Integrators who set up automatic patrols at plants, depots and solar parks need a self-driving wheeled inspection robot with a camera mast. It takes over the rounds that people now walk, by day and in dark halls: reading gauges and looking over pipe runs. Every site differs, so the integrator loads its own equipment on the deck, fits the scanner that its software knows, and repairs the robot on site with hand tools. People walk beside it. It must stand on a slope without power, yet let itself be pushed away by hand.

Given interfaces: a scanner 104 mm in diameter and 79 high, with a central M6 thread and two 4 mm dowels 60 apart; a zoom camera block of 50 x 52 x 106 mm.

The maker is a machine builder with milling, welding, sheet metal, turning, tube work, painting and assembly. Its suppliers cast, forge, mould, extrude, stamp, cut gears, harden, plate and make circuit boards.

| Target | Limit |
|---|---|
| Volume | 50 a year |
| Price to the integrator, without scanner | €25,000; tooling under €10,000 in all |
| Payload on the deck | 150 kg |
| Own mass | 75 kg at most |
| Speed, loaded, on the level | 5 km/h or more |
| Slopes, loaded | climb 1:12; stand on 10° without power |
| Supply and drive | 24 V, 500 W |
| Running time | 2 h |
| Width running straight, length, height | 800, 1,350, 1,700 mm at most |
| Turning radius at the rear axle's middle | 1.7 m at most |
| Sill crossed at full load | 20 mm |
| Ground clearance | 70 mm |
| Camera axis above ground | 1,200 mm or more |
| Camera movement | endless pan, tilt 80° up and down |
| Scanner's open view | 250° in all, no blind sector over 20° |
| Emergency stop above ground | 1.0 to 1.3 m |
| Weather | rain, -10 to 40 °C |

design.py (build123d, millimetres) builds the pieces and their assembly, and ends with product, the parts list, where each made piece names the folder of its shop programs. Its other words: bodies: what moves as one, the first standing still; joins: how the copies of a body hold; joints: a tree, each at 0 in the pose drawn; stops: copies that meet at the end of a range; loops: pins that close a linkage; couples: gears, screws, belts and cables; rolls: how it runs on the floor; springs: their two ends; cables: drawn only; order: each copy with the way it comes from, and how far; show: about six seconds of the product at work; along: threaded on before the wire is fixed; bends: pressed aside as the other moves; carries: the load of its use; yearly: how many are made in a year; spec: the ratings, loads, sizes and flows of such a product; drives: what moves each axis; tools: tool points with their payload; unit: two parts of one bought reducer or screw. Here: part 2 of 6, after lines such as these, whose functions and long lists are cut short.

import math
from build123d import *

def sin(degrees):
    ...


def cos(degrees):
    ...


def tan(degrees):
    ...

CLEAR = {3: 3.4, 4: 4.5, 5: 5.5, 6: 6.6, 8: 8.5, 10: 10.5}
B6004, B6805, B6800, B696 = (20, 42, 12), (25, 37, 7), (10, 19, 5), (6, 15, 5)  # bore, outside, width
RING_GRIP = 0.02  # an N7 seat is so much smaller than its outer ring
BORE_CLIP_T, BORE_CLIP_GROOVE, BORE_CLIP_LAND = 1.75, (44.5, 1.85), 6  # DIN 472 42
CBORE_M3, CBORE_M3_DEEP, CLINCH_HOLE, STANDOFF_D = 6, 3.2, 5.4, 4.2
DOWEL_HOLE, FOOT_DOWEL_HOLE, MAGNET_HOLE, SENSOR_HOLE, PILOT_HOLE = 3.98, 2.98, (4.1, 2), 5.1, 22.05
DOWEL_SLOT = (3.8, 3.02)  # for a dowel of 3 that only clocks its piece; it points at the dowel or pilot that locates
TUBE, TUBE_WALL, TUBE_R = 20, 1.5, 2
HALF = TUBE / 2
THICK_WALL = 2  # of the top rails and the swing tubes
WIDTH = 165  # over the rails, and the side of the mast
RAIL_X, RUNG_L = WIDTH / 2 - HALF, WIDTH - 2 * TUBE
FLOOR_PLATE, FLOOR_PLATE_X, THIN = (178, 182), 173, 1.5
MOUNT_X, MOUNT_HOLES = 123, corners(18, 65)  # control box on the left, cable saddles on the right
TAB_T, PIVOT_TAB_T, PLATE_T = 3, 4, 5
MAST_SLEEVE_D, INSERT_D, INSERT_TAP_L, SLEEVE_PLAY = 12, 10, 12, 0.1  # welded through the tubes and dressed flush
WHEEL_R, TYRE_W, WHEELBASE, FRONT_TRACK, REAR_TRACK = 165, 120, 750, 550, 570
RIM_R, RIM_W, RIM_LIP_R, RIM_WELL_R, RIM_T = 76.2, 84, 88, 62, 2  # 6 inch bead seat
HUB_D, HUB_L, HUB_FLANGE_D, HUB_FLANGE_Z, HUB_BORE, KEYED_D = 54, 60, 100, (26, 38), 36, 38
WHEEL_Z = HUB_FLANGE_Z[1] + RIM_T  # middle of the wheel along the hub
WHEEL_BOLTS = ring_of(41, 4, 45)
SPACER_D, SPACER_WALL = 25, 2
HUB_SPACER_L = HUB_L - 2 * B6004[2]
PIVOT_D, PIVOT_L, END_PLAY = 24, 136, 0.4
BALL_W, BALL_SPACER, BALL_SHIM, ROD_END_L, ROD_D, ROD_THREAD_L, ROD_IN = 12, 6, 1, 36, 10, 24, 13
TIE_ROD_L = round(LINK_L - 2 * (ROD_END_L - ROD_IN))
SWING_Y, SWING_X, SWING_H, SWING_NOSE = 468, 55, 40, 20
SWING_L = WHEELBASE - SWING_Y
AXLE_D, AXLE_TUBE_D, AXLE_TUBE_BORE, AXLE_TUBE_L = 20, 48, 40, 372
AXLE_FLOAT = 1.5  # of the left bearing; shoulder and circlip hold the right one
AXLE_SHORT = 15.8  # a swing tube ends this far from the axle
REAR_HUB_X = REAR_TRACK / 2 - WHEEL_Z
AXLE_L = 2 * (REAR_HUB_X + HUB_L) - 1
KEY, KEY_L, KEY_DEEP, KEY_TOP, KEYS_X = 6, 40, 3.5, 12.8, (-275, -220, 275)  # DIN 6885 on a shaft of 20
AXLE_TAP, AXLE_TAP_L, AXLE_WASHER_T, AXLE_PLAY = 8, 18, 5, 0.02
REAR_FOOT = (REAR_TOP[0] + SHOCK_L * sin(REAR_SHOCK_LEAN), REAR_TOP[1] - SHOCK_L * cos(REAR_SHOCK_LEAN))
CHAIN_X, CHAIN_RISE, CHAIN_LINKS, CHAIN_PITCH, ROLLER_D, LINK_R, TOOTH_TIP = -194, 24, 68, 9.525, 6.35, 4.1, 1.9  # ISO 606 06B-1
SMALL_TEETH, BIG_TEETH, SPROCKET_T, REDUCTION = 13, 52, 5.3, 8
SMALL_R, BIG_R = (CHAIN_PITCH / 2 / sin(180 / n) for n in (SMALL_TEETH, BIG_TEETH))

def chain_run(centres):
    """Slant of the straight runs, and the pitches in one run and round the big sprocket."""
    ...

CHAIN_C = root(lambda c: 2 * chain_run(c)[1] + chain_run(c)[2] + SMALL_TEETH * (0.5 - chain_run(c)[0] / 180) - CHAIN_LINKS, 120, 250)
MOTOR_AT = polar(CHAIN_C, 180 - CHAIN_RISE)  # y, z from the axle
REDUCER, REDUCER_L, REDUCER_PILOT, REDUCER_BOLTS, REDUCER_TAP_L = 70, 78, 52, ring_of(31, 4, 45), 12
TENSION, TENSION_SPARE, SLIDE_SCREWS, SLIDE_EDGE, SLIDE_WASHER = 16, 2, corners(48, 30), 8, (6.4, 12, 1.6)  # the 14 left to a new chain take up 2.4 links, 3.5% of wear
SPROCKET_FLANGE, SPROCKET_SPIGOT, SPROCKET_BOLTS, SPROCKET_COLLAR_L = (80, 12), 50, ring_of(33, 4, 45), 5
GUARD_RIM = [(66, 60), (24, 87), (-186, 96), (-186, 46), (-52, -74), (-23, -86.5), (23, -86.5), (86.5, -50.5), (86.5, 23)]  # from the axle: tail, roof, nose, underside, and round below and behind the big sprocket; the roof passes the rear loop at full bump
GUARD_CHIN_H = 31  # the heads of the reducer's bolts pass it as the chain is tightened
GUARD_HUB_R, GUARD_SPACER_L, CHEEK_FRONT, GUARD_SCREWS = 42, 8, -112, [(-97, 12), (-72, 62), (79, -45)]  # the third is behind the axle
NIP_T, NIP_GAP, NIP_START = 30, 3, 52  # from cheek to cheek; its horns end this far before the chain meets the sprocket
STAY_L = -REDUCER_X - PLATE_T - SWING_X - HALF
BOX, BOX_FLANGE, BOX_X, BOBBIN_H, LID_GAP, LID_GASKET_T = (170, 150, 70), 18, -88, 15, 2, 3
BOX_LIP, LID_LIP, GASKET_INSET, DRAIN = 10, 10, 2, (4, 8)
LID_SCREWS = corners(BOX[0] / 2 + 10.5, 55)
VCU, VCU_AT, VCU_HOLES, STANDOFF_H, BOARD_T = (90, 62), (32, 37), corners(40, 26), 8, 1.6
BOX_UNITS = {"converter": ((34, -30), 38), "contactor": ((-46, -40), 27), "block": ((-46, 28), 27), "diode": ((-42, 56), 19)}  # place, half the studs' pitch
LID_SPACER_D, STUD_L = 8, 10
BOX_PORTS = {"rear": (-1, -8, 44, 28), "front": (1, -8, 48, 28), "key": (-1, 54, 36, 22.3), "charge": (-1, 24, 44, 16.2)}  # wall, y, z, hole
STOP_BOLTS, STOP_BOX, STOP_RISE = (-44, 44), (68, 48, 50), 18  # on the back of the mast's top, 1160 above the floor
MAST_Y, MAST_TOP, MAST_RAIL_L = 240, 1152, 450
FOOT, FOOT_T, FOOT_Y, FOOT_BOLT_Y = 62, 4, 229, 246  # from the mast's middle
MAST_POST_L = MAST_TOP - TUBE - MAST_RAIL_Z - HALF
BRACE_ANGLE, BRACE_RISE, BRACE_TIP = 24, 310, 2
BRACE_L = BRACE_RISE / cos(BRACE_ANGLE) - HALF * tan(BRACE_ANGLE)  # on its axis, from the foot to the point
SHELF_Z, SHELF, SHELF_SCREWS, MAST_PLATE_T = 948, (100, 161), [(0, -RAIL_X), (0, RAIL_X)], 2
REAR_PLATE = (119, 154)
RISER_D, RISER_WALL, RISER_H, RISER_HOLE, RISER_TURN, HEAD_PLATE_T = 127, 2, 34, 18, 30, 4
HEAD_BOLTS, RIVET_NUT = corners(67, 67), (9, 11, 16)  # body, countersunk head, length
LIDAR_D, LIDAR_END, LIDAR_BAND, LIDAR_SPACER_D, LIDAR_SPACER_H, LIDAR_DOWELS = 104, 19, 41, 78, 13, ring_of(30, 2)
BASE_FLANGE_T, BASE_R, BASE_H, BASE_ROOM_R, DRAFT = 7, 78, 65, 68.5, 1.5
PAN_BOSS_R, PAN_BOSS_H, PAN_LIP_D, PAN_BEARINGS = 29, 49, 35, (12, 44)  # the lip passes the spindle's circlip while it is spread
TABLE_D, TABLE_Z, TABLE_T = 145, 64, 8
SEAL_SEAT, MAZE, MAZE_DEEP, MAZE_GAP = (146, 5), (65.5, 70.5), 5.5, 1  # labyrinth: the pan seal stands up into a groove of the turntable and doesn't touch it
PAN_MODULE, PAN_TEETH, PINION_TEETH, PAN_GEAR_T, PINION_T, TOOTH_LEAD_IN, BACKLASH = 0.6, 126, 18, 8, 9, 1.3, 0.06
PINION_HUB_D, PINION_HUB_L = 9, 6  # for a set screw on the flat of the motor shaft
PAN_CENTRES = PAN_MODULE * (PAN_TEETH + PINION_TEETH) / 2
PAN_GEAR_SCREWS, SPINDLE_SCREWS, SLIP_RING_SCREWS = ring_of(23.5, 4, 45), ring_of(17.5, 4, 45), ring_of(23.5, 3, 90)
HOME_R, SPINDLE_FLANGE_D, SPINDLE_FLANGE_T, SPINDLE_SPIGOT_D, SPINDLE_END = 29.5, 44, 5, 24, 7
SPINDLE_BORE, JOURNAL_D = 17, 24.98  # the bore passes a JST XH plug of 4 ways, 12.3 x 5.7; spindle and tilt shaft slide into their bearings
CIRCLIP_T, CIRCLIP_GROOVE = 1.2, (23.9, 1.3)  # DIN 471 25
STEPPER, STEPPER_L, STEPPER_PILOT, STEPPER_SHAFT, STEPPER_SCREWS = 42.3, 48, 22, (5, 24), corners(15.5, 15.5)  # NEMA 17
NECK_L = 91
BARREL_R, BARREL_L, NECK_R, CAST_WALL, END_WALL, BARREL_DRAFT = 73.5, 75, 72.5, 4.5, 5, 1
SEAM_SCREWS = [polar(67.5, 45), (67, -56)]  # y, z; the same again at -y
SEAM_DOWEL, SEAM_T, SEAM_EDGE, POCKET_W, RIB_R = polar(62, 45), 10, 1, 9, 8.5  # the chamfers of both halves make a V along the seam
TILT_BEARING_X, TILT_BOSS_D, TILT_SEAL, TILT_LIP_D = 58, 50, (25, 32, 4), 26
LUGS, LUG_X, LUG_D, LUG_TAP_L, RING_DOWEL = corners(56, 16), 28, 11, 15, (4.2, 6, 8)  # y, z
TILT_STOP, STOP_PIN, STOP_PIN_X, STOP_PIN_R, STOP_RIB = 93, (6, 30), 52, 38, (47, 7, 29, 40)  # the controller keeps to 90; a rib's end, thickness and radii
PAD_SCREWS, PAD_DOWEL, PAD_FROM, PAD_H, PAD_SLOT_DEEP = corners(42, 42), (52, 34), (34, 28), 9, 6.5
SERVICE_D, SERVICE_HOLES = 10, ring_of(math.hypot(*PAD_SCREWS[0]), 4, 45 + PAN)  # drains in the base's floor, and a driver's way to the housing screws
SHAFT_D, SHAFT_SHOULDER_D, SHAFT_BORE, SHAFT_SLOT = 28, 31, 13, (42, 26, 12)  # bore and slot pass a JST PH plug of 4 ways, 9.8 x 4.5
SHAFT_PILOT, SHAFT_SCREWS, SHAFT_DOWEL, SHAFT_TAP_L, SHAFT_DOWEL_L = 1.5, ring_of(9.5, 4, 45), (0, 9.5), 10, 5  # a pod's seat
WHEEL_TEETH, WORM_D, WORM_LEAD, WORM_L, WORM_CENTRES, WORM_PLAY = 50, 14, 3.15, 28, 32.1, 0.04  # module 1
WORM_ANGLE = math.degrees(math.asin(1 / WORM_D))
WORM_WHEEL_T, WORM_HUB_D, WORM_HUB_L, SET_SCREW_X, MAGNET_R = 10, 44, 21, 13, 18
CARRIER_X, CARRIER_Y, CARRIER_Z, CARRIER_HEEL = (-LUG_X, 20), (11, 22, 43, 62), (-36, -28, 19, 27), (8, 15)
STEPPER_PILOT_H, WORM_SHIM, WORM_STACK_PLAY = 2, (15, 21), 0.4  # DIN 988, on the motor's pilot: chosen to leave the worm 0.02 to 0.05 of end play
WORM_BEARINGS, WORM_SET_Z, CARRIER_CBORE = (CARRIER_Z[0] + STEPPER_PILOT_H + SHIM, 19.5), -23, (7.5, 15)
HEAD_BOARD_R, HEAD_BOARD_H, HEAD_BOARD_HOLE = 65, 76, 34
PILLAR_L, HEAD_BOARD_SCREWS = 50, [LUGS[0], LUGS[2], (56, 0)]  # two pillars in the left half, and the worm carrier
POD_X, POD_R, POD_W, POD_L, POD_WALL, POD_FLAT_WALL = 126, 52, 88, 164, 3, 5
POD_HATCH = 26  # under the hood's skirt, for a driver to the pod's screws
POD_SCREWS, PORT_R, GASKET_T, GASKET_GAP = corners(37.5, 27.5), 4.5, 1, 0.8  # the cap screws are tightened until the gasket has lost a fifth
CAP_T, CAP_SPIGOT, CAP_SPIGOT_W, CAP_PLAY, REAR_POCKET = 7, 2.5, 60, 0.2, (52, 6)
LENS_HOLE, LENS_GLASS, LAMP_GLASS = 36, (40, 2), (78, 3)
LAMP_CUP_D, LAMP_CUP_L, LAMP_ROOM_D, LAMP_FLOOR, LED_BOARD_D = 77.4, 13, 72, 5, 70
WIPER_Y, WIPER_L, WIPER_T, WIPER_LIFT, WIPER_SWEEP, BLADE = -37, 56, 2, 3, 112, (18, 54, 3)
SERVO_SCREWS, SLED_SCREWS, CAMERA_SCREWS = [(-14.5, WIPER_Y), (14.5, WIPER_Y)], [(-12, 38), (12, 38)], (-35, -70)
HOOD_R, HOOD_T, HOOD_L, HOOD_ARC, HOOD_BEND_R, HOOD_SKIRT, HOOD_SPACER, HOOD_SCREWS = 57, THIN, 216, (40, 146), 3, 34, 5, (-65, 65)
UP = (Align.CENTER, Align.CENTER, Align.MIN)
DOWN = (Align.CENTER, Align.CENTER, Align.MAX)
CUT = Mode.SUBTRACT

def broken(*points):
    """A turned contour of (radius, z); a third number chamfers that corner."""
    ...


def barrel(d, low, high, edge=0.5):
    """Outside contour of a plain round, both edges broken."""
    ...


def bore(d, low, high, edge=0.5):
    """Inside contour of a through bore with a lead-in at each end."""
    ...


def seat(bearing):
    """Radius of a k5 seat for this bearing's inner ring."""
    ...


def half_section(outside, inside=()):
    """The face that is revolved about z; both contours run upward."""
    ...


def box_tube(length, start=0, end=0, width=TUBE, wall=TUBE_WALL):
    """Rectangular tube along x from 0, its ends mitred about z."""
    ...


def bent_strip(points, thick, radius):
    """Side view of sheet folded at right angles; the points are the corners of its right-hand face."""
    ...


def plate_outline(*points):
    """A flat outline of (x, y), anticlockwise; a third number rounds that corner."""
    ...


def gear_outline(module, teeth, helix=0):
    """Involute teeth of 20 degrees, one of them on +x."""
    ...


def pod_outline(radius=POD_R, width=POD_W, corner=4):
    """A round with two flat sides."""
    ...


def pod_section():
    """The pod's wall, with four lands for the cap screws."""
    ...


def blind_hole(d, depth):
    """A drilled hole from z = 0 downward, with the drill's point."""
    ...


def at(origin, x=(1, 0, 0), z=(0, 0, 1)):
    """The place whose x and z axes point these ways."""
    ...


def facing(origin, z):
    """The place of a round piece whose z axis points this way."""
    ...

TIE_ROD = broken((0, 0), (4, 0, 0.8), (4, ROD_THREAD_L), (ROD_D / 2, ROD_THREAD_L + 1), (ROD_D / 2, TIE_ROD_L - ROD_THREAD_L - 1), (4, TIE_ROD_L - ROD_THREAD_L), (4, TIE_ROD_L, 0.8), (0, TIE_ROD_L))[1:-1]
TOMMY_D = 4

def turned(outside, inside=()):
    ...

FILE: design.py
def make_tie_rod():
    """Right and left-hand M8, turned by a tommy bar to set the toe."""
    with BuildPart() as rod:
        revolve(half_section(TIE_ROD), Axis.Z)
        with Locations(facing((0, 0, TIE_ROD_L / 2), (1, 0, 0))):
            Cylinder(TOMMY_D / 2, ROD_D, mode=CUT)
    return rod.part


# ================================================================ hubs, swing arm and axle
def two_seats(length, between):
    """A bore with a seat for a bearing 6004 at each end."""
    r, deep = (B6004[1] - RING_GRIP) / 2, B6004[2]
    return [(r + 0.6, 0), (r, 0.6), (r, deep), (between / 2, deep), (between / 2, length - deep), (r, length - deep), (r, length - 0.6), (r + 0.6, length)]


HUB_OUTSIDE = broken((0, 0), (HUB_D / 2, 0, 1), (HUB_D / 2, HUB_FLANGE_Z[0]), (HUB_FLANGE_D / 2, HUB_FLANGE_Z[0], 1), (HUB_FLANGE_D / 2, HUB_FLANGE_Z[1], 1), (HUB_D / 2, HUB_FLANGE_Z[1]), (HUB_D / 2, HUB_L, 1), (0, HUB_L))[1:-1]
FREE_HUB = HUB_OUTSIDE, two_seats(HUB_L, HUB_BORE)
KEYED_HUB = (broken((0, 0), (KEYED_D / 2, 0, 1), (KEYED_D / 2, HUB_FLANGE_Z[0]), (HUB_FLANGE_D / 2, HUB_FLANGE_Z[0], 1), (HUB_FLANGE_D / 2, HUB_FLANGE_Z[1], 1), (HUB_D / 2, HUB_FLANGE_Z[1]),
                    (HUB_D / 2, WHEEL_Z + 2 * RIM_T, 1), (KEYED_D / 2, WHEEL_Z + 2 * RIM_T), (KEYED_D / 2, HUB_L, 1), (0, HUB_L))[1:-1], bore(AXLE_D, 0, HUB_L, 0.8))
AXLE_TUBE_END, FLOATING_SEAT, FIXED_SEAT = AXLE_TUBE_L + BORE_CLIP_LAND, (B6004[1] + RING_GRIP, B6004[2] + AXLE_FLOAT), (B6004[1] - RING_GRIP, AXLE_TUBE_L - B6004[2])  # bore, z of its shoulder
AXLE_TUBE = (barrel(AXLE_TUBE_D, 0, AXLE_TUBE_END, 0.4),
             [*bore(FLOATING_SEAT[0], 0, AXLE_TUBE_END, 0.6)[:2], (FLOATING_SEAT[0] / 2, FLOATING_SEAT[1]), (AXLE_TUBE_BORE / 2, FLOATING_SEAT[1]),
              (AXLE_TUBE_BORE / 2, FIXED_SEAT[1]), (FIXED_SEAT[0] / 2, FIXED_SEAT[1]), *bore(FIXED_SEAT[0], 0, AXLE_TUBE_END, 0.6)[2:]])
AXLE_SPACER_L, AXLE_COLLAR_L = AXLE_TUBE_L - 2 * B6004[2], REAR_HUB_X - AXLE_TUBE_L / 2
SPROCKET_SEAT = SPROCKET_T / 2 - CHAIN_X
SPROCKET_HUB_Z = (AXLE_TUBE_L / 2 + SPROCKET_COLLAR_L - SPROCKET_SEAT, REAR_HUB_X - SPROCKET_SEAT)
SPROCKET_HUB = (broken((0, SPROCKET_HUB_Z[0]), (SPROCKET_SPIGOT / 2 - 0.02, SPROCKET_HUB_Z[0], 0.5), (SPROCKET_SPIGOT / 2 - 0.02, 0), (SPROCKET_FLANGE[0] / 2, 0, 0.5), (SPROCKET_FLANGE[0] / 2, SPROCKET_FLANGE[1], 1),
                       (KEYED_D / 2, SPROCKET_FLANGE[1]), (KEYED_D / 2, SPROCKET_HUB_Z[1], 1), (0, SPROCKET_HUB_Z[1]))[1:-1], bore(AXLE_D, *SPROCKET_HUB_Z, 0.8))


def spacer(length):
    return barrel(SPACER_D, 0, length, 0.3), [(SPACER_D / 2 - SPACER_WALL, 0), (SPACER_D / 2 - SPACER_WALL, length)]


def make_free_hub():
    with BuildPart() as hub:
        revolve(half_section(*FREE_HUB), Axis.Z)
        with Locations(*WHEEL_BOLTS):
            Hole(8 / 2, HUB_L)
    return hub.part


def make_keyed_hub():
    with BuildPart() as hub:
        revolve(half_section(*KEYED_HUB), Axis.Z)
        with Locations(*WHEEL_BOLTS):
            Hole(8 / 2, HUB_L)
        Box(KEY_TOP, KEY, HUB_L, align=(Align.MIN, Align.CENTER, Align.MIN), mode=CUT)
    return hub.part


def make_sprocket_hub():
    """Keyed to the live axle; the sprocket seats on z = 0, the wheel lies toward +z."""
    first, last = SPROCKET_HUB_Z
    with BuildPart() as hub:
        revolve(half_section(*SPROCKET_HUB), Axis.Z)
        with Locations(*SPROCKET_BOLTS):
            Cylinder(6 / 2, SPROCKET_FLANGE[1], align=UP, mode=CUT)
        with Locations((0, 0, first)):
            Box(KEY_TOP, KEY, last - first, align=(Align.MIN, Align.CENTER, Align.MIN), mode=CUT)
    return hub.part


def make_sprocket_collar():
    return turned(*spacer(SPROCKET_COLLAR_L))


def make_hub_spacer():
    return turned(*spacer(HUB_SPACER_L))


def make_axle_spacer():
    return turned(*spacer(AXLE_SPACER_L))


def make_axle_collar():
    return turned(*spacer(AXLE_COLLAR_L))


def make_axle_tube():
    with BuildPart() as tube:
        revolve(half_section(*AXLE_TUBE), Axis.Z)
        with Locations((0, 0, AXLE_TUBE_L)):
            Cylinder(BORE_CLIP_GROOVE[0] / 2, BORE_CLIP_GROOVE[1], align=UP, mode=CUT)
    return tube.part


REAR_AXLE = barrel(AXLE_D - AXLE_PLAY, -AXLE_L / 2, AXLE_L / 2, 1)


def make_rear_axle():
    with BuildPart() as axle:
        revolve(half_section(REAR_AXLE), Axis.Z)
        with Locations(*[facing((0, 0, s * AXLE_L / 2), (0, 0, s)) for s in (-1, 1)]):
            add(blind_hole(AXLE_TAP, AXLE_TAP_L + 4), mode=CUT)
        with BuildSketch(Plane.YZ.offset(AXLE_D / 2 - KEY_DEEP)):
            with Locations(*[(0, z) for z in KEYS_X]):
                SlotOverall(KEY_L, KEY, rotation=90)
        extrude(amount=KEY_DEEP, mode=CUT)
    return axle.part


def make_swing_tube():
    """On edge, against the twist of a kerb under one wheel; the pivot tube passes through it."""
    with BuildPart() as tube:
        with Locations((-SWING_NOSE, 0)):
            add(box_tube(SWING_NOSE + SWING_L - AXLE_SHORT, width=SWING_H, wall=THICK_WALL))
        Cylinder((PIVOT_D + SLEEVE_PLAY) / 2, TUBE, mode=CUT)
        with Locations((SWING_L, 0)):
            Cylinder(AXLE_TUBE_D / 2, TUBE, mode=CUT)
    return tube.part


def make_motor_stay():
    return box_tube(STAY_L)


def make_shock_tab():
    """Stands on the axle tube, whose axis is the origin; the eye lies on +y."""
    eye = math.dist(REAR_FOOT, (WHEELBASE, WHEEL_R))
    with BuildPart() as tab:
        extrude(plate_outline((-21, 8), (21, 8), (11.5, eye + 13, 11), (-11.5, eye + 13, 11)), TAB_T)
        Hole(AXLE_TUBE_D / 2)
        with Locations((0, eye)):
            Hole(CLEAR[8] / 2)
    return tab.part


def make_motor_plate():
    """Stands on the axle tube, whose axis is the origin. The reducer passes through its window, and the slots tighten the chain. A ring covers the guard's opening, and an arm holds the guard behind the axle."""
    x, y, (along, across) = MOTOR_AT[0] + TENSION_SPARE - TENSION / 2, MOTOR_AT[1], SLIDE_SCREWS[-1]
    wide, high = along + TENSION / 2 + SLIDE_EDGE + 1, across + SLIDE_EDGE + 6
    with BuildPart() as plate:
        with BuildSketch():
            add(plate_outline((x - wide, y - high, 10), (x - HALF, -HALF - 5, 10), (-12, -HALF - 5), (8, 20), (x + wide - 4, y + high, 20), (x - wide, y + high, 10)))
            Circle(GUARD_HUB_R + 10)
            SlotCenterPoint(Vector(*GUARD_SCREWS[2]) / 2, GUARD_SCREWS[2], TUBE)
            Circle(AXLE_TUBE_D / 2, mode=CUT)
            with Locations((x, y)):
                SlotCenterToCenter(TENSION, REDUCER + 1, mode=CUT)
                with Locations(*SLIDE_SCREWS):
                    SlotCenterToCenter(TENSION, CLEAR[6], mode=CUT)
            with Locations(*GUARD_SCREWS):
                Circle(CLEAR[4] / 2, mode=CUT)
            with Locations((-56, 30)):
                Circle(22, mode=CUT)
        extrude(amount=PLATE_T)
    return plate.part


def make_reducer_plate():
    """Carries the reducer on its pilot, and slides on the motor plate."""
    with BuildPart() as plate:
        with BuildSketch():
            RectangleRounded(*[2 * (half + SLIDE_EDGE) for half in SLIDE_SCREWS[-1]], SLIDE_EDGE)
        extrude(amount=PLATE_T)
        for spots, d in (([(0, 0)], REDUCER_PILOT + 0.2), (REDUCER_BOLTS, CLEAR[5]), (SLIDE_SCREWS, 6)):
            with Locations(*spots):
                Hole(d / 2)
    return plate.part


def guard_outline(front=None):
    """A cheek of the chain guard, x rearward and y up from the axle; it may end short of the nose."""
    with BuildSketch() as outline:
        add(plate_outline(*GUARD_RIM))
        Circle(GUARD_HUB_R, mode=CUT)
        if front:
            split(bisect_by=Plane.YZ.offset(front))
        with Locations(*GUARD_SCREWS):
            Circle(CLEAR[4] / 2, mode=CUT)
    return outline.sketch


def make_chain_guard():
    """The outer cheek, on z = 0, with a rim all round the chain and both sprockets; rain leaves by its open corners."""
    line = [Vector(p) for p in GUARD_RIM]
    highs = [GUARD_CHIN_H if k == 3 else NIP_T + 2 * THIN for k in range(len(line))]  # the underside is lower
    with BuildPart() as guard:
        extrude(guard_outline(), THIN)
        for high, start, end in zip(highs, line, line[1:] + line[:1]):
            edge = start - end
            with BuildSketch(Plane(end, Vector(-edge.Y, edge.X), edge).offset(THIN)):
                add(bent_strip([(-THIN, 0), (2 * THIN, 0), (2 * THIN, high)], THIN, THIN))
            extrude(amount=edge.length - 2 * THIN)
    return guard.part


def make_guard_cheek():
    """Closes the guard on the inside, behind the reducer plate."""
    with BuildPart() as cheek:
        extrude(guard_outline(CHEEK_FRONT), THIN)
    return cheek.part


def nip_outline():
    """Between both runs of the chain and the big sprocket."""
    edge, slant = BIG_R - LINK_R - NIP_GAP, chain_run(CHAIN_C)[0]
    with BuildSketch() as outline:
        with Locations(Rot(0, 0, 180 - CHAIN_RISE)):
            add(plate_outline((0, 0), *[tuple(Vector(along, side * edge).rotate(Axis.Z, -side * slant))[:2] for along, side in ((NIP_START, -1), (CHAIN_C, -1), (CHAIN_C, 1), (NIP_START, 1))]))
        Circle(BIG_R + TOOTH_TIP + NIP_GAP, mode=CUT)
        split(bisect_by=Plane.YZ.offset(CHEEK_FRONT))
    return outline.sketch


def make_nip_guard():
    """Fills the wedges where the chain runs on to the big sprocket, forward and in reverse, and holds the cheeks apart."""
    with BuildPart() as guard:
        extrude(nip_outline(), NIP_T)
        with Locations(*GUARD_SCREWS[:2]):
            Hole(CLEAR[4] / 2)
    return guard.part


# ================================================================ control box
def port(name):
    """Place of a hole in an end wall of the control box, z outward."""
    wall, y, z, _ = BOX_PORTS[name]
    return facing((wall * BOX[0] / 2, y, z), (wall, 0, 0))


BOX_FEET = [facing((y, -BOX[1] / 2, MOUNT_X + x + BOX_X), (0, 1, 0)) for x, y in MOUNT_HOLES]
BOX_STUDS = [(x + s * half, y) for (x, y), half in BOX_UNITS.values() for s in (-1, 1)]
VCU_POSTS = [(VCU_AT[0] + x, VCU_AT[1] + y) for x, y in VCU_HOLES]


def make_control_box():
    x, y, deep = BOX[0] / 2, BOX[1] / 2, BOX[2]
    with BuildPart() as box:
        with BuildSketch(Plane.XZ):
            add(bent_strip([(-x - BOX_FLANGE, deep - THIN), (-x, deep - THIN), (-x, 0), (x, 0), (x, deep - THIN), (x + BOX_FLANGE, deep - THIN)], THIN, THIN))
        extrude(amount=y - 3 * THIN, both=True)
        with BuildSketch(Plane.YZ):
            add(bent_strip([(-y - BOX_LIP, deep - THIN), (-y, deep - THIN), (-y, 0), (y, 0), (y, deep - THIN), (y + BOX_LIP, deep - THIN)], THIN, THIN))
        extrude(amount=x - 3 * THIN, both=True)
        with Locations(*[(s * (x - THIN / 2), 0, deep / 2) for s in (-1, 1)]):  # the walls reach into the corners, which are caulked
            Box(THIN, 2 * (y - THIN - 0.2), deep - 6 * THIN)
        with Locations(*[(0, s * (y - THIN / 2), deep / 2) for s in (-1, 1)]):
            Box(2 * (x - THIN - 0.2), THIN, deep - 6 * THIN)
        with Locations(*[(s * (x + (BOX_FLANGE + THIN) / 2), 0, deep) for s in (-1, 1)]):  # the four flanges butt into one seat for the gasket
            Box(BOX_FLANGE - THIN, 2 * (y + BOX_LIP), THIN, align=DOWN)
        with Locations(*[(0, s * (y + (BOX_LIP + THIN) / 2), deep) for s in (-1, 1)]):
            Box(2 * (x + THIN - 0.2), BOX_LIP - THIN, THIN, align=DOWN)
        with Locations(facing((0, -y, DRAIN[1]), (0, -1, 0))):
            Hole(DRAIN[0] / 2, THIN)
        for name, (*_, hole) in BOX_PORTS.items():
            with Locations(port(name)):
                Hole(hole / 2, THIN)
        with Locations(*BOX_FEET):
            Cylinder(CLEAR[4] / 2, THIN, align=UP, mode=CUT)
        for spots, d in ((LID_SCREWS, CLINCH_HOLE), (VCU_POSTS, STANDOFF_D), (BOX_STUDS, 4)):
            with Locations(*spots):
                Cylinder(d / 2, deep, align=UP, mode=CUT)
    return box.part


def make_box_lid():
    y = BOX[1] / 2 + BOX_LIP + 0.5 + THIN
    with BuildPart() as lid:
        with BuildSketch(Plane.YZ):
            add(bent_strip([(y, -LID_LIP), (y, THIN), (-y, THIN), (-y, -LID_LIP)], THIN, THIN))
        extrude(amount=BOX[0] / 2 + BOX_FLANGE, both=True)
        with Locations(*LID_SCREWS):
            Hole(CLEAR[4] / 2)
    return lid.part


def make_lid_gasket():
    with BuildPart() as gasket:
        with BuildSketch():
            RectangleRounded(BOX[0] + 2 * BOX_FLANGE, BOX[1] + 2 * BOX_LIP - 2, 3)
            RectangleRounded(BOX[0] + 2 * GASKET_INSET, BOX[1] + 2 * GASKET_INSET, 1, mode=CUT)
            with Locations(*LID_SCREWS):
                Circle(LID_SPACER_D / 2, mode=CUT)
        extrude(amount=LID_GASKET_T)
    return gasket.part


def make_vehicle_board():
    with BuildPart() as board:
        with BuildSketch():
            Rectangle(*VCU)
            with Locations(*VCU_HOLES):
                Circle(3.2 / 2, mode=CUT)
        extrude(amount=BOARD_T)
    return board.part


# ================================================================ mast
def make_mast_rail():
    return box_tube(MAST_RAIL_L)


def make_mast_post():
    return box_tube(MAST_POST_L)


def make_shelf_rung():
    with BuildPart() as rung:
        add(box_tube(RUNG_L))
        with Locations((RUNG_L / 2, 0)):
            Hole(CLEAR[4] / 2)
    return rung.part


def make_stop_tube():
    """The rear tube of the mast's top, drilled for the inserts of the stop station."""
    with BuildPart() as tube:
        add(box_tube(WIDTH))
        with Locations(*[(WIDTH / 2 + x, 0) for x in STOP_BOLTS]):
            Hole((INSERT_D + SLEEVE_PLAY) / 2)
    return tube.part


def make_mast_brace():
    """Its +y side faces outward and runs out on the post."""
    with BuildPart() as brace:
        add(box_tube(BRACE_L - BRACE_TIP, start=-BRACE_ANGLE))
        split(bisect_by=Plane((BRACE_L, HALF, 0), z_dir=(-sin(BRACE_ANGLE), cos(BRACE_ANGLE), 0)))
    return brace.part


def make_mast_foot():
    with BuildPart() as foot:
        with BuildSketch():
            RectangleRounded(WIDTH + 6, FOOT, 4)
            with Locations(*[(s * RAIL_X, FOOT_BOLT_Y - FOOT_Y) for s in (-1, 1)]):
                Circle(CLEAR[8] / 2, mode=CUT)
        extrude(amount=FOOT_T)
    return foot.part


def make_mast_rear_plate():
    with BuildPart() as plate:
        with BuildSketch():
            RectangleRounded(*REAR_PLATE, 3)
        extrude(amount=MAST_PLATE_T)
    return plate.part


def make_lidar_shelf():
    with BuildPart() as shelf:
        with BuildSketch():
            RectangleRounded(*SHELF, 4)
            Circle(CLEAR[6] / 2, mode=CUT)
            with Locations(*LIDAR_DOWELS):
                Circle(4.3 / 2, mode=CUT)
            with Locations(*SHELF_SCREWS):
                Circle(CLINCH_HOLE / 2, mode=CUT)
        extrude(amount=MAST_PLATE_T)
    return shelf.part


LIDAR_SPACER = barrel(LIDAR_SPACER_D, 0, LIDAR_SPACER_H), [(CLEAR[6] / 2, 0), (CLEAR[6] / 2, LIDAR_SPACER_H)]


def make_lidar_spacer():
    with BuildPart() as piece:
        revolve(half_section(*LIDAR_SPACER), Axis.Z)
        with Locations(*LIDAR_DOWELS):
            Hole(DOWEL_HOLE / 2, LIDAR_SPACER_H)
    return piece.part


def make_mast_top_plate():
    with BuildPart() as plate:
        with BuildSketch():
            RectangleRounded(WIDTH - 10, WIDTH - 10, 6)
            Circle(3, mode=CUT)  # drain
        extrude(amount=MAST_PLATE_T)
    return plate.part


def make_riser():
    with BuildPart() as riser:
        Cylinder(RISER_D / 2, RISER_H, align=UP)
        Hole(RISER_D / 2 - RISER_WALL)
        with Locations(facing((0, RISER_D / 2, RISER_H / 2), (0, 1, 0))):
            Hole(RISER_HOLE / 2, 6)
    return riser.part


def make_head_plate():
    with BuildPart() as plate:
        with BuildSketch():
            RectangleRounded(WIDTH, WIDTH, 8)
            Circle(RISER_D / 2 - 6, mode=CUT)
        extrude(amount=HEAD_PLATE_T)
        with Locations((0, 0, HEAD_PLATE_T)), Locations(*HEAD_BOLTS):
            CounterSinkHole(RIVET_NUT[0] / 2, RIVET_NUT[1] / 2, counter_sink_angle=90)
    return plate.part


# ================================================================ head: base and pan drive
def base_casting(stock=0.0):
    """The base as it is cast, with stock on its underside, rim and boss."""
    lean, rim, boss = tan(DRAFT), BASE_H + stock, PAN_BOSS_H + stock
    wall = BASE_H - BASE_FLANGE_T
    with BuildPart() as casting:
        with BuildSketch(Plane.XY.offset(-stock)):
            RectangleRounded(WIDTH + 2 * stock * lean, WIDTH + 2 * stock * lean, 8 + stock * lean)
        extrude(amount=BASE_FLANGE_T + stock, taper=DRAFT)
        with BuildSketch(Plane.XZ):
            add(plate_outline((0, 1), (BASE_R + 3, 1), (BASE_R + 3, BASE_FLANGE_T), (BASE_R, BASE_FLANGE_T, 2.5), (BASE_R - (wall + stock) * lean, rim), (BASE_ROOM_R + (wall + stock) * lean, rim),
                              (BASE_ROOM_R, BASE_FLANGE_T, 4), (PAN_BOSS_R + (PAN_BOSS_H - BASE_FLANGE_T) * lean, BASE_FLANGE_T, 4), (PAN_BOSS_R - stock * lean, boss), (0, boss)))
        revolve(axis=Axis.Z)
    return casting.part


def make_head_base():
    with BuildPart() as base:
        add(base_casting())
        with Locations((0, 0, BASE_H)):
            Hole(SEAL_SEAT[0] / 2, SEAL_SEAT[1])
        revolve(half_section([(PAN_LIP_D / 2 + 0.3, 0), (PAN_LIP_D / 2, 0.3), (PAN_LIP_D / 2, PAN_BEARINGS[0]), (B6805[1] / 2, PAN_BEARINGS[0]), (B6805[1] / 2, PAN_BOSS_H - 0.5), (B6805[1] / 2 + 0.5, PAN_BOSS_H)]), Axis.Z, mode=CUT)
        with Locations(*[(x, y, PAN_BOSS_H) for x, y in PAN_GEAR_SCREWS], *[facing((x, y, 0), (0, 0, -1)) for x, y in SLIP_RING_SCREWS]):
            add(blind_hole(3, 10), mode=CUT)
        with Locations(*HEAD_BOLTS):
            Hole(CLEAR[6] / 2, BASE_H)
        with Locations(*SERVICE_HOLES):
            Hole(SERVICE_D / 2, BASE_FLANGE_T)
    return base.part


PAN_SPACER_L = PAN_BEARINGS[1] - PAN_BEARINGS[0] - B6805[2]
PAN_SPACER = barrel(B6805[1] - 0.1, 0, PAN_SPACER_L, 0.3), [(16.5, 0), (16.5, PAN_SPACER_L)]
PAN_GEAR_R, PINION_R = (PAN_MODULE * (teeth + 2) / 2 for teeth in (PAN_TEETH, PINION_TEETH))
PAN_GEAR_BLANK = (broken((PAN_GEAR_R, 0), (PAN_GEAR_R, PAN_GEAR_T, TOOTH_LEAD_IN), (0, PAN_GEAR_T))[:-1],
                  broken((40, 0), (B6805[1] / 2 + 0.02, 0, 0.3), (B6805[1] / 2 + 0.02, PAN_BEARINGS[1] + B6805[2] - PAN_BOSS_H), (16.5, PAN_BEARINGS[1] + B6805[2] - PAN_BOSS_H), (16.5, PAN_GEAR_T))[1:])
PINION_L = PINION_T + PINION_HUB_L
PINION_BLANK = (broken((0, 0), (PINION_R, 0, TOOTH_LEAD_IN), (PINION_R, PINION_T), (PINION_HUB_D / 2, PINION_T), (PINION_HUB_D / 2, PINION_L, 0.3), (0, PINION_L))[1:-1],
                [(STEPPER_SHAFT[0] / 2, 0), (STEPPER_SHAFT[0] / 2, PINION_L)])
PINION_SET = facing((0, 0, PINION_T + PINION_HUB_L / 2), (1, 0, 0))
SPINDLE_SEAT_TOP, SPINDLE_TOP = PAN_BEARINGS[1] + B6805[2], TABLE_Z + 5
SPINDLE = (broken((0, SPINDLE_END), (JOURNAL_D / 2, SPINDLE_END, 0.8), (JOURNAL_D / 2, SPINDLE_SEAT_TOP), (14.2, SPINDLE_SEAT_TOP), (14.2, TABLE_Z - SPINDLE_FLANGE_T), (SPINDLE_FLANGE_D / 2, TABLE_Z - SPINDLE_FLANGE_T, 0.5),
                  (SPINDLE_FLANGE_D / 2, TABLE_Z, 0.5), (SPINDLE_SPIGOT_D / 2 - 0.02, TABLE_Z), (SPINDLE_SPIGOT_D / 2 - 0.02, SPINDLE_TOP, 0.6), (0, SPINDLE_TOP))[1:-1],
           bore(SPINDLE_BORE, SPINDLE_END, SPINDLE_TOP))
SKIRT_Z = BASE_H + MAZE_GAP - TABLE_Z
TURNTABLE = broken((0, 0), (MAZE[0], 0, 0.4), (MAZE[0], SKIRT_Z), (TABLE_D / 2, SKIRT_Z, 0.3), (TABLE_D / 2, TABLE_T, 0.3), (0, TABLE_T))[1:-1], bore(SPINDLE_SPIGOT_D, 0, TABLE_T, 0.4)
PAN_SEAL_H, PAN_SEAL_R = TABLE_Z + MAZE_DEEP - MAZE_GAP - BASE_H + SEAL_SEAT[1], SEAL_SEAT[0] / 2 + 0.04
PAN_SEAL = (broken((0, 0), (PAN_SEAL_R, 0, 0.5), (PAN_SEAL_R, SEAL_SEAT[1]), (MAZE[1] - MAZE_GAP, SEAL_SEAT[1]), (MAZE[1] - MAZE_GAP, PAN_SEAL_H, 0.4), (0, PAN_SEAL_H))[1:-1],
            bore(2 * (MAZE[0] + MAZE_GAP), 0, PAN_SEAL_H, 0.4))
FOOT_DOWELS = [(-PAD_DOWEL[0], s * PAD_DOWEL[1]) for s in (-1, 1)]
PAN_MOTOR_SCREWS = [(PAN_CENTRES + x, y) for x, y in STEPPER_SCREWS]


def make_pan_spacer():
    return turned(*PAN_SPACER)


def make_pan_seal():
    """Rain that runs down the neck leaves outward over its foot."""
    return turned(*PAN_SEAL)

def make_pan_gear():
    """Stands still on the base and shuts the bearings in; the pinion runs round it."""
    with BuildPart() as gear:
        extrude(gear_outline(PAN_MODULE, PAN_TEETH), PAN_GEAR_T)
        revolve(half_section([(PAN_GEAR_R + PAN_GEAR_T - TOOTH_LEAD_IN, 0), PAN_GEAR_BLANK[0][-1]]), Axis.Z, mode=Mode.INTERSECT)  # lead-in of the teeth
        revolve(half_section(PAN_GEAR_BLANK[1]), Axis.Z, mode=CUT)
        with Locations(*[(x, y, PAN_GEAR_T) for x, y in PAN_GEAR_SCREWS]):
            CounterBoreHole(CLEAR[3] / 2, CBORE_M3 / 2, CBORE_M3_DEEP)
        with Locations((-HOME_R, 0, PAN_GEAR_T)):
            Hole(MAGNET_HOLE[0] / 2, MAGNET_HOLE[1])
    return gear.part


def make_pan_pinion():
    """Slides on to the motor shaft by hand."""
    with BuildPart() as pinion:
        extrude(gear_outline(PAN_MODULE, PINION_TEETH), PINION_T)
        revolve(half_section([PINION_BLANK[0][0], (PINION_R + PINION_T - TOOTH_LEAD_IN, PINION_T)]), Axis.Z, mode=Mode.INTERSECT)  # lead-in of the teeth
        revolve(half_section([(PINION_HUB_D / 2, PINION_T), *PINION_BLANK[0][-2:]]), Axis.Z)
        revolve(half_section(PINION_BLANK[1]), Axis.Z, mode=CUT)
        with Locations(PINION_SET):
            Cylinder(3 / 2, PINION_HUB_D, align=UP, mode=CUT)
    return pinion.part


def make_pan_spindle():
    with BuildPart() as spindle:
        revolve(half_section(*SPINDLE), Axis.Z)
        with BuildSketch(Plane.XY.offset(PAN_BEARINGS[0])):
            Circle(PAN_LIP_D / 2)
            Circle(CIRCLIP_GROOVE[0] / 2, mode=CUT)
        extrude(amount=-CIRCLIP_GROOVE[1], mode=CUT)
        with Locations(*[(x, y, TABLE_Z) for x, y in SPINDLE_SCREWS]):
            Hole(4 / 2, SPINDLE_FLANGE_T)
    return spindle.part


def make_turntable():
    with BuildPart() as table:
        revolve(half_section(*TURNTABLE), Axis.Z)
        with BuildSketch():
            Circle(MAZE[1])
            Circle(MAZE[0], mode=CUT)
        extrude(amount=MAZE_DEEP, mode=CUT)
        for spots, d in ((SPINDLE_SCREWS + PAD_SCREWS, CLEAR[4]), (PAN_MOTOR_SCREWS, CLEAR[3]), ([(PAN_CENTRES, 0)], PILOT_HOLE), ([(-HOME_R, 0)], SENSOR_HOLE), (FOOT_DOWELS, FOOT_DOWEL_HOLE)):
            with Locations(*spots):
                Hole(d / 2)
    return table.part


# ================================================================ head: housing and tilt drive
SEAM_HOLES = [(s * y, z) for s in (-1, 1) for y, z in SEAM_SCREWS]  # at -y clear, at +y tapped
STOP_RIB_Y = -(STOP_PIN_R - 0.08 * STOP_PIN[0]) * sin(TILT_STOP - 90) - STOP_PIN[0] / 2 * cos(TILT_STOP - 90)  # the face that the stop pin meets
RING_DOWEL_DEEP = RING_DOWEL[2] / 2 + 1
FOOT_HOLE, FOOT_SLOT = [(-x, y, -NECK_L) for x, y in FOOT_DOWELS]


def housing_skin(stock=0.0):
    """Outside of a housing half: barrel along x and neck along z, less the screw pockets."""
    with BuildPart() as skin:
        with BuildSketch():
            add(plate_outline((-stock, 0), (BARREL_L, 0), (BARREL_L, BARREL_R - BARREL_L * tan(BARREL_DRAFT), 2), (-stock, BARREL_R + stock * tan(BARREL_DRAFT))))
        revolve(axis=Axis.X)
        with BuildSketch():
            Circle(NECK_R)
            with Locations((-stock, 0)):
                Rectangle(2 * NECK_R, 3 * NECK_R, align=(Align.MIN, Align.CENTER), mode=Mode.INTERSECT)
        extrude(amount=-NECK_L - stock)
        for y, z in SEAM_HOLES:
            out = Vector(0, y, max(z, 0)).normalized()
            for x, width in ((SEAM_T, POCKET_W), (BARREL_L + 1, POCKET_W + 2 * (BARREL_L + 1 - SEAM_T) * tan(BARREL_DRAFT))):
                with BuildSketch(Plane((x, y, z), x_dir=out, z_dir=(1, 0, 0))):
                    SlotCenterPoint((10, 0), (0, 0), width)
            loft(mode=CUT)
    return skin.part


def housing_room(stock=0.0, past=1.0):
    """The hollow of a housing half, which runs past its two open faces; stock lies on the lugs and the boss."""
    inner, end = BARREL_R - CAST_WALL, BARREL_L - END_WALL
    with BuildPart() as room:
        with BuildSketch():
            add(plate_outline((-past, 0), (TILT_BEARING_X - stock, 0), (TILT_BEARING_X - stock, TILT_BOSS_D / 2), (end, TILT_BOSS_D / 2 + 0.5, 3), (end, inner - end * tan(BARREL_DRAFT), 4), (-past, inner)))
        revolve(axis=Axis.X)
        with BuildSketch(Plane.XY.offset(-TILT_BOSS_D / 2 - 5)):
            Circle(NECK_R - CAST_WALL)
            with Locations((-past, 0)):
                Rectangle(2 * NECK_R, 3 * NECK_R, align=(Align.MIN, Align.CENTER), mode=Mode.INTERSECT)
        extrude(amount=-(NECK_L + past - TILT_BOSS_D / 2 - 5))
        with Locations(*[facing((-past, y, z), (1, 0, 0)) for y, z in SEAM_HOLES]):
            Cylinder(RIB_R, BARREL_L + past, align=UP, mode=CUT)
        with Locations(*[facing((LUG_X - stock, y, z), (1, 0, 0)) for y, z in LUGS]):
            Cylinder(LUG_D / 2, BARREL_L, align=UP, mode=CUT)
        with Locations(*[(LUG_X + 5, y * 1.15, z) for y, z in LUGS]):  # webs from the lugs to the wall
            Box(BARREL_L, 16, CAST_WALL + 1, align=(Align.MIN, Align.CENTER, Align.CENTER), mode=CUT)
        with Locations(*[(PAD_FROM[0], s * (PAD_FROM[1] + 20), PAD_H - NECK_L) for s in (-1, 1)]):
            Box(40, 40, PAD_H + stock, align=(Align.MIN, Align.CENTER, Align.MAX), mode=CUT)
        start, thick, near, far = STOP_RIB
        with Locations(*[(start, STOP_RIB_Y, s * (near + far) / 2) for s in (-1, 1)]):  # the tilt's end stops
            Box(BARREL_L, thick, far - near, align=(Align.MIN, Align.MAX, Align.CENTER), mode=CUT)
    return room.part


TILT_SEATS = [(B6805[1] - RING_GRIP, TILT_BEARING_X + B6805[2]), (TILT_SEAL[1], BARREL_L - END_WALL), (TILT_LIP_D, BARREL_L)]  # bore, x of its floor


def make_housing_half():
    with BuildPart() as half:
        add(housing_skin())
        chamfer([edge for edge in half.faces().sort_by(Axis.X)[0].edges() if edge.center().Z > 1 - NECK_L], SEAM_EDGE)
        add(housing_room(), mode=CUT)
        with Locations(facing((0, 0, 0), (1, 0, 0))):
            for d, floor in TILT_SEATS:
                Cylinder(d / 2, floor, align=UP, mode=CUT)
        with Locations(facing((TILT_BEARING_X, 0, 0), (1, 0, 0))):
            Cone(TILT_SEATS[0][0] / 2 + 0.5, TILT_SEATS[0][0] / 2, 0.5, align=UP, mode=CUT)
        for y, z in SEAM_HOLES:
            with Locations(facing((0, y, z), (1, 0, 0))):
                Cylinder((CLEAR[4] if y < 0 else 4) / 2, SEAM_T, align=UP, mode=CUT)
        with Locations(*[facing((0, s * SEAM_DOWEL[0], SEAM_DOWEL[1]), (-1, 0, 0)) for s in (-1, 1)]):
            add(blind_hole(3, 6.5), mode=CUT)
        with Locations(*[facing((LUG_X, y, z), (-1, 0, 0)) for y, z in LUGS]):
            add(blind_hole(4, LUG_TAP_L), mode=CUT)
        with Locations(*[facing((LUG_X, y, z), (1, 0, 0)) for y, z in LUGS if y < 0]):
            Cylinder(RING_DOWEL[1] / 2, RING_DOWEL_DEEP, align=UP, mode=CUT)
        with Locations(FOOT_HOLE):
            Cylinder(3 / 2, PAD_H, align=UP, mode=CUT)
        with BuildSketch(Plane(FOOT_SLOT)):
            SlotOverall(*DOWEL_SLOT, rotation=90)
        extrude(amount=PAD_SLOT_DEEP, mode=CUT)
        with Locations(*[(x, y, -NECK_L) for x, y in PAD_SCREWS if x > 0]):
            Cylinder(4 / 2, PAD_H, align=UP, mode=CUT)
    return half.part


POD_SEAT = POD_X - POD_W / 2
SHAFT_L = POD_SEAT + SHAFT_PILOT


def shaft_end(body, start, edge):
    return broken((body / 2, start), (body / 2, TILT_BEARING_X - 0.1, edge), (JOURNAL_D / 2, TILT_BEARING_X - 0.1), (JOURNAL_D / 2, SHAFT_L, 0.5), (0, SHAFT_L))[:-1]


TILT_SHAFT = [(r, -z) for r, z in shaft_end(SHAFT_SHOULDER_D, WORM_WHEEL_T / 2, 1.5)[::-1]] + shaft_end(SHAFT_D - 0.04, -WORM_WHEEL_T / 2, 0.4), [(SHAFT_BORE / 2, -SHAFT_L), (SHAFT_BORE / 2, SHAFT_L)]
WORM_WHEEL_R = WHEEL_TEETH / 2 / cos(WORM_ANGLE) + 1
WORM_WHEEL_BLANK = (broken((WORM_WHEEL_R, -WORM_WHEEL_T / 2), (WORM_WHEEL_R, WORM_WHEEL_T / 2), (WORM_HUB_D / 2, WORM_WHEEL_T / 2), (WORM_HUB_D / 2, WORM_HUB_L, 0.4), (0, WORM_HUB_L))[:-1],
                    bore(SHAFT_D, -WORM_WHEEL_T / 2, WORM_HUB_L))
WORM_END, WORM_NECK_D = WORM_BEARINGS[1] + B696[2], WORM_D - 3
WORM_CHAMFER = (WORM_D - WORM_NECK_D) / 2 + 1  # to below the root, so that the thread ends in no feather edge
WORM_BLANK = (broken((0, WORM_BEARINGS[0] + 0.5), (seat(B6800), WORM_BEARINGS[0] + 0.5, 0.4), (seat(B6800), WORM_BEARINGS[0] + B6800[2]), (6.25, WORM_BEARINGS[0] + B6800[2]), (6.25, -WORM_L / 2 - 5), (WORM_NECK_D / 2, -WORM_L / 2 - 5),
                     (WORM_NECK_D / 2, -WORM_L / 2), (WORM_D / 2 + 1, -WORM_L / 2), (WORM_D / 2 + 1, WORM_L / 2, WORM_CHAMFER), (4.2, WORM_L / 2), (4.2, WORM_BEARINGS[1]), (seat(B696), WORM_BEARINGS[1]), (seat(B696), WORM_END, 0.4), (0, WORM_END))[1:-1],
              [(2.5, WORM_BEARINGS[0] + 0.5), (2.5, CARRIER_Z[0] + STEPPER_SHAFT[1] + 1.5), (0, CARRIER_Z[0] + STEPPER_SHAFT[1] + 2.4)])
WORM_ROOT_W = WORM_LEAD / 2 + WORM_PLAY - 2.5 * tan(20)


def make_tilt_shaft():
    """Hollow, for the pods' leads; each end takes a pod on four screws and a dowel. Its +y is ahead."""
    with BuildPart() as shaft:
        revolve(half_section(*TILT_SHAFT), Axis.Z)
        for spots, d, deep in ((SHAFT_SCREWS, 3, SHAFT_TAP_L), ([SHAFT_DOWEL], FOOT_DOWEL_HOLE, SHAFT_DOWEL_L + 0.5)):
            with Locations(*[facing((x, y, s * SHAFT_L), (0, 0, s)) for s in (-1, 1) for x, y in spots]):
                add(blind_hole(d, deep), mode=CUT)
        with Locations(facing((0, STOP_PIN_R - STOP_PIN[1], -STOP_PIN_X), (0, 1, 0))):
            Cylinder((STOP_PIN[0] - RING_GRIP) / 2, SHAFT_D, align=UP, mode=CUT)
        with Locations((SHAFT_D / 2, 0, SET_SCREW_X)):
            Box(2, SHAFT_D, 10, mode=CUT)
        with BuildSketch(Plane.YZ):
            with Locations((0, SHAFT_SLOT[0])):
                SlotOverall(*SHAFT_SLOT[1:], rotation=90)
        extrude(amount=SHAFT_D, mode=CUT)
    return shaft.part


def make_worm_wheel():
    twist = math.degrees(WORM_WHEEL_T * tan(WORM_ANGLE) / (WORM_WHEEL_R - 1))
    start = Location((0, 0, -WORM_WHEEL_T / 2), (0, 0, -twist / 2))
    with BuildPart() as wheel:
        add(Solid.extrude_linear_with_rotation(start * gear_outline(1, WHEEL_TEETH, WORM_ANGLE), start.position, (0, 0, WORM_WHEEL_T), twist))
        revolve(half_section(WORM_WHEEL_BLANK[0][2:]), Axis.Z)
        revolve(half_section(WORM_WHEEL_BLANK[1]), Axis.Z, mode=CUT)
        with Locations(facing((0, 0, SET_SCREW_X), (1, 0, 0))):
            Cylinder(5 / 2, WORM_HUB_D, align=UP, mode=CUT)
        with Locations((-MAGNET_R, 0, WORM_HUB_L)):
            Hole(MAGNET_HOLE[0] / 2, MAGNET_HOLE[1])
    return wheel.part


def make_worm():
    """One right-hand start; a groove passes z = 0 on +x."""
    foot, out = WORM_D / 2 - 1.25, WORM_D / 2 + 1.2
    mouth = WORM_ROOT_W / 2 + (out - foot) * tan(20)
    section = Face(Wire.make_polygon([(foot, 0, -WORM_ROOT_W / 2), (out, 0, -mouth), (out, 0, mouth), (foot, 0, WORM_ROOT_W / 2)]))
    groove = Solid.sweep(section, Wire([Edge.make_helix(WORM_LEAD, WORM_LEAD, WORM_D / 2)]), is_frenet=True)
    with BuildPart() as thread:
        Cylinder(WORM_D / 2 + 1, WORM_L, rotation=(0, 0, 45))
        chamfer(thread.edges().filter_by(GeomType.CIRCLE), WORM_CHAMFER)
        for k in range(-5, 5):
            add(Pos(0, 0, k * WORM_LEAD) * groove, mode=CUT)
    outside = WORM_BLANK[0]
    with BuildPart() as worm:
        revolve(half_section([(r, z) for r, z in outside if r < WORM_D / 2]), Axis.Z)
        add(thread.part)
        with Locations(facing((0, 0, outside[0][1]), (0, 0, -1))):
            add(blind_hole(STEPPER_SHAFT[0], WORM_BLANK[1][1][1] - outside[0][1]), mode=CUT)
        with Locations(facing((0, 0, WORM_SET_Z), (0, 1, 0))):
            Cylinder(3 / 2, WORM_D, align=UP, mode=CUT)
    return worm.part


TILT_MOTOR_SCREWS = [(x, WORM_CENTRES + y) for x, y in STEPPER_SCREWS]
CARRIER_SEATS = [(PILOT_HOLE, WORM_BEARINGS[0] + WORM_STACK_PLAY), (B6800[1], CARRIER_Z[1] + 6), (B696[1] - RING_GRIP / 2, WORM_END), (12, CARRIER_Z[3])]  # bore, z of its floor


def carrier_outline():
    """Seen along x: a jaw that opens toward the worm wheel; its heel keeps 3 from the cast wall."""
    (toe, nose, throat, back), (bottom, low, high, top) = CARRIER_Y, CARRIER_Z
    return plate_outline((toe, bottom, 1), (back - CARRIER_HEEL[0], bottom, 2), (back, bottom + CARRIER_HEEL[1], 8), (back, top, 8), (nose, top, 1), (nose, high, 1), (throat, high, 5.5), (throat, low, 5.5), (toe, low, 1))


def make_worm_carrier():
    with BuildPart() as carrier:
        with BuildSketch(Plane.YZ.offset(CARRIER_X[0])):
            add(carrier_outline())
        extrude(amount=CARRIER_X[1] - CARRIER_X[0])
        with Locations((0, WORM_CENTRES, CARRIER_Z[0])):
            for d, floor in CARRIER_SEATS:
                Cylinder(d / 2, floor - CARRIER_Z[0], align=UP, mode=CUT)
        for x, y in TILT_MOTOR_SCREWS:
            with Locations((x, y, CARRIER_Z[1])):
                Hole(CLEAR[3] / 2, CARRIER_Z[1] - CARRIER_Z[0])
                if y > WORM_CENTRES:
                    Cylinder(CBORE_M3 / 2, CARRIER_Z[3] - CARRIER_Z[1], align=UP, mode=CUT)
        with Locations(*[facing((CARRIER_X[1], y, z), (1, 0, 0)) for y, z in LUGS if y > 0]):
            CounterBoreHole(CLEAR[4] / 2, CARRIER_CBORE[0] / 2, CARRIER_CBORE[1])
        with Locations(*[facing((CARRIER_X[0], y, z), (1, 0, 0)) for y, z in LUGS if y > 0]):  # the ring dowels set the worm's centres
            Cylinder(RING_DOWEL[1] / 2, RING_DOWEL_DEEP, align=UP, mode=CUT)
        with Locations(facing((CARRIER_X[1], *HEAD_BOARD_SCREWS[2]), (1, 0, 0))):
            add(blind_hole(4, SHAFT_TAP_L), mode=CUT)
    return carrier.part


def make_head_board():
    with BuildPart() as board:
        with BuildSketch():
            Circle(HEAD_BOARD_R)
            Rectangle(3 * HEAD_BOARD_R, HEAD_BOARD_H, mode=Mode.INTERSECT)
            Circle(HEAD_BOARD_HOLE / 2, mode=CUT)
            with Locations(*HEAD_BOARD_SCREWS):
                Circle(4.3 / 2, mode=CUT)
        extrude(amount=BOARD_T)
    return board.part


# ================================================================ pods
POD_PILOT_D = JOURNAL_D + 0.05
POD_MOUNT = at((SHAFT_PILOT - POD_W / 2, 0, 0), (0, 1, 0), (1, 0, 0))  # the tilt shaft's end in a pod: y ahead, z into the pod


def make_pod_tube():
    with BuildPart() as tube:
        extrude(pod_section(), POD_L / 2, both=True)
        with Locations(POD_MOUNT):
            Cylinder(POD_PILOT_D / 2, SHAFT_PILOT, align=DOWN, mode=CUT)
            for spots, d in (([(0, 0)], SHAFT_BORE), (SHAFT_SCREWS, CLEAR[3])):
                with Locations(*spots):
                    Cylinder(d / 2, POD_FLAT_WALL - SHAFT_PILOT, align=UP, mode=CUT)
        with BuildSketch(Plane(POD_MOUNT)):
            with Locations(SHAFT_DOWEL):
                SlotOverall(*DOWEL_SLOT, rotation=90)
        extrude(amount=POD_FLAT_WALL - SHAFT_PILOT, mode=CUT)
        with Locations(facing((POD_W / 2, 0, 0), (1, 0, 0))):
            Hole(POD_HATCH / 2, POD_FLAT_WALL)
        with Locations(*[facing((POD_W / 2, 0, z), (1, 0, 0)) for z in HOOD_SCREWS]):
            Hole(4 / 2, POD_FLAT_WALL)
        with Locations(*[facing((x, y, s * POD_L / 2), (0, 0, s)) for s in (-1, 1) for x, y in POD_SCREWS]):
            add(blind_hole(3, 10), mode=CUT)
    return tube.part


def make_pod_gasket():
    with BuildPart() as gasket:
        with BuildSketch():
            add(pod_section())
            with Locations(*POD_SCREWS):
                Circle(CLEAR[3] / 2, mode=CUT)
        extrude(amount=GASKET_T)
    return gasket.part


def cap_spigot():
    return pod_outline(POD_R - POD_WALL - CAP_PLAY, CAP_SPIGOT_W)


def cap_blank(spigot, length):
    """A pod's end plate on z = 0, with its spigot below."""
    with BuildPart() as cap:
        extrude(pod_outline(), CAP_T)
        chamfer(cap.edges().group_by(Axis.Z)[-1], 1)
        extrude(spigot, -length)
        with Locations(*[(x, y, CAP_T) for x, y in POD_SCREWS]):
            CounterBoreHole(CLEAR[3] / 2, CBORE_M3 / 2, CBORE_M3_DEEP, CAP_T)
    return cap.part


def make_rear_cap():
    with BuildPart() as cap:
        add(cap_blank(cap_spigot(), CAP_SPIGOT))
        with Locations((0, 0, -CAP_SPIGOT)):
            Cylinder(REAR_POCKET[0] / 2, REAR_POCKET[1], align=UP, mode=CUT)
    return cap.part


WIPER_BORE, WIPER_SEAL, CAP_TAP_L = 4.1, (5.7, 1.3), 7.5


def make_camera_cap():
    with BuildPart() as cap:
        add(cap_blank(cap_spigot(), CAP_SPIGOT))
        with Locations((0, 0, CAP_T)):
            CounterBoreHole(LENS_HOLE / 2, LENS_GLASS[0] / 2, LENS_GLASS[1])
        with Locations(facing((0, WIPER_Y, -CAP_SPIGOT), (0, 0, -1))):
            CounterBoreHole(WIPER_BORE / 2, WIPER_SEAL[0] / 2, WIPER_SEAL[1])
        with Locations(*[facing((x, y, -CAP_SPIGOT), (0, 0, -1)) for x, y in SERVO_SCREWS + SLED_SCREWS]):
            add(blind_hole(3, CAP_TAP_L), mode=CUT)
    return cap.part


LED_BOARD_Z, LAMP_LEAD_D = LAMP_FLOOR - LAMP_CUP_L, 12
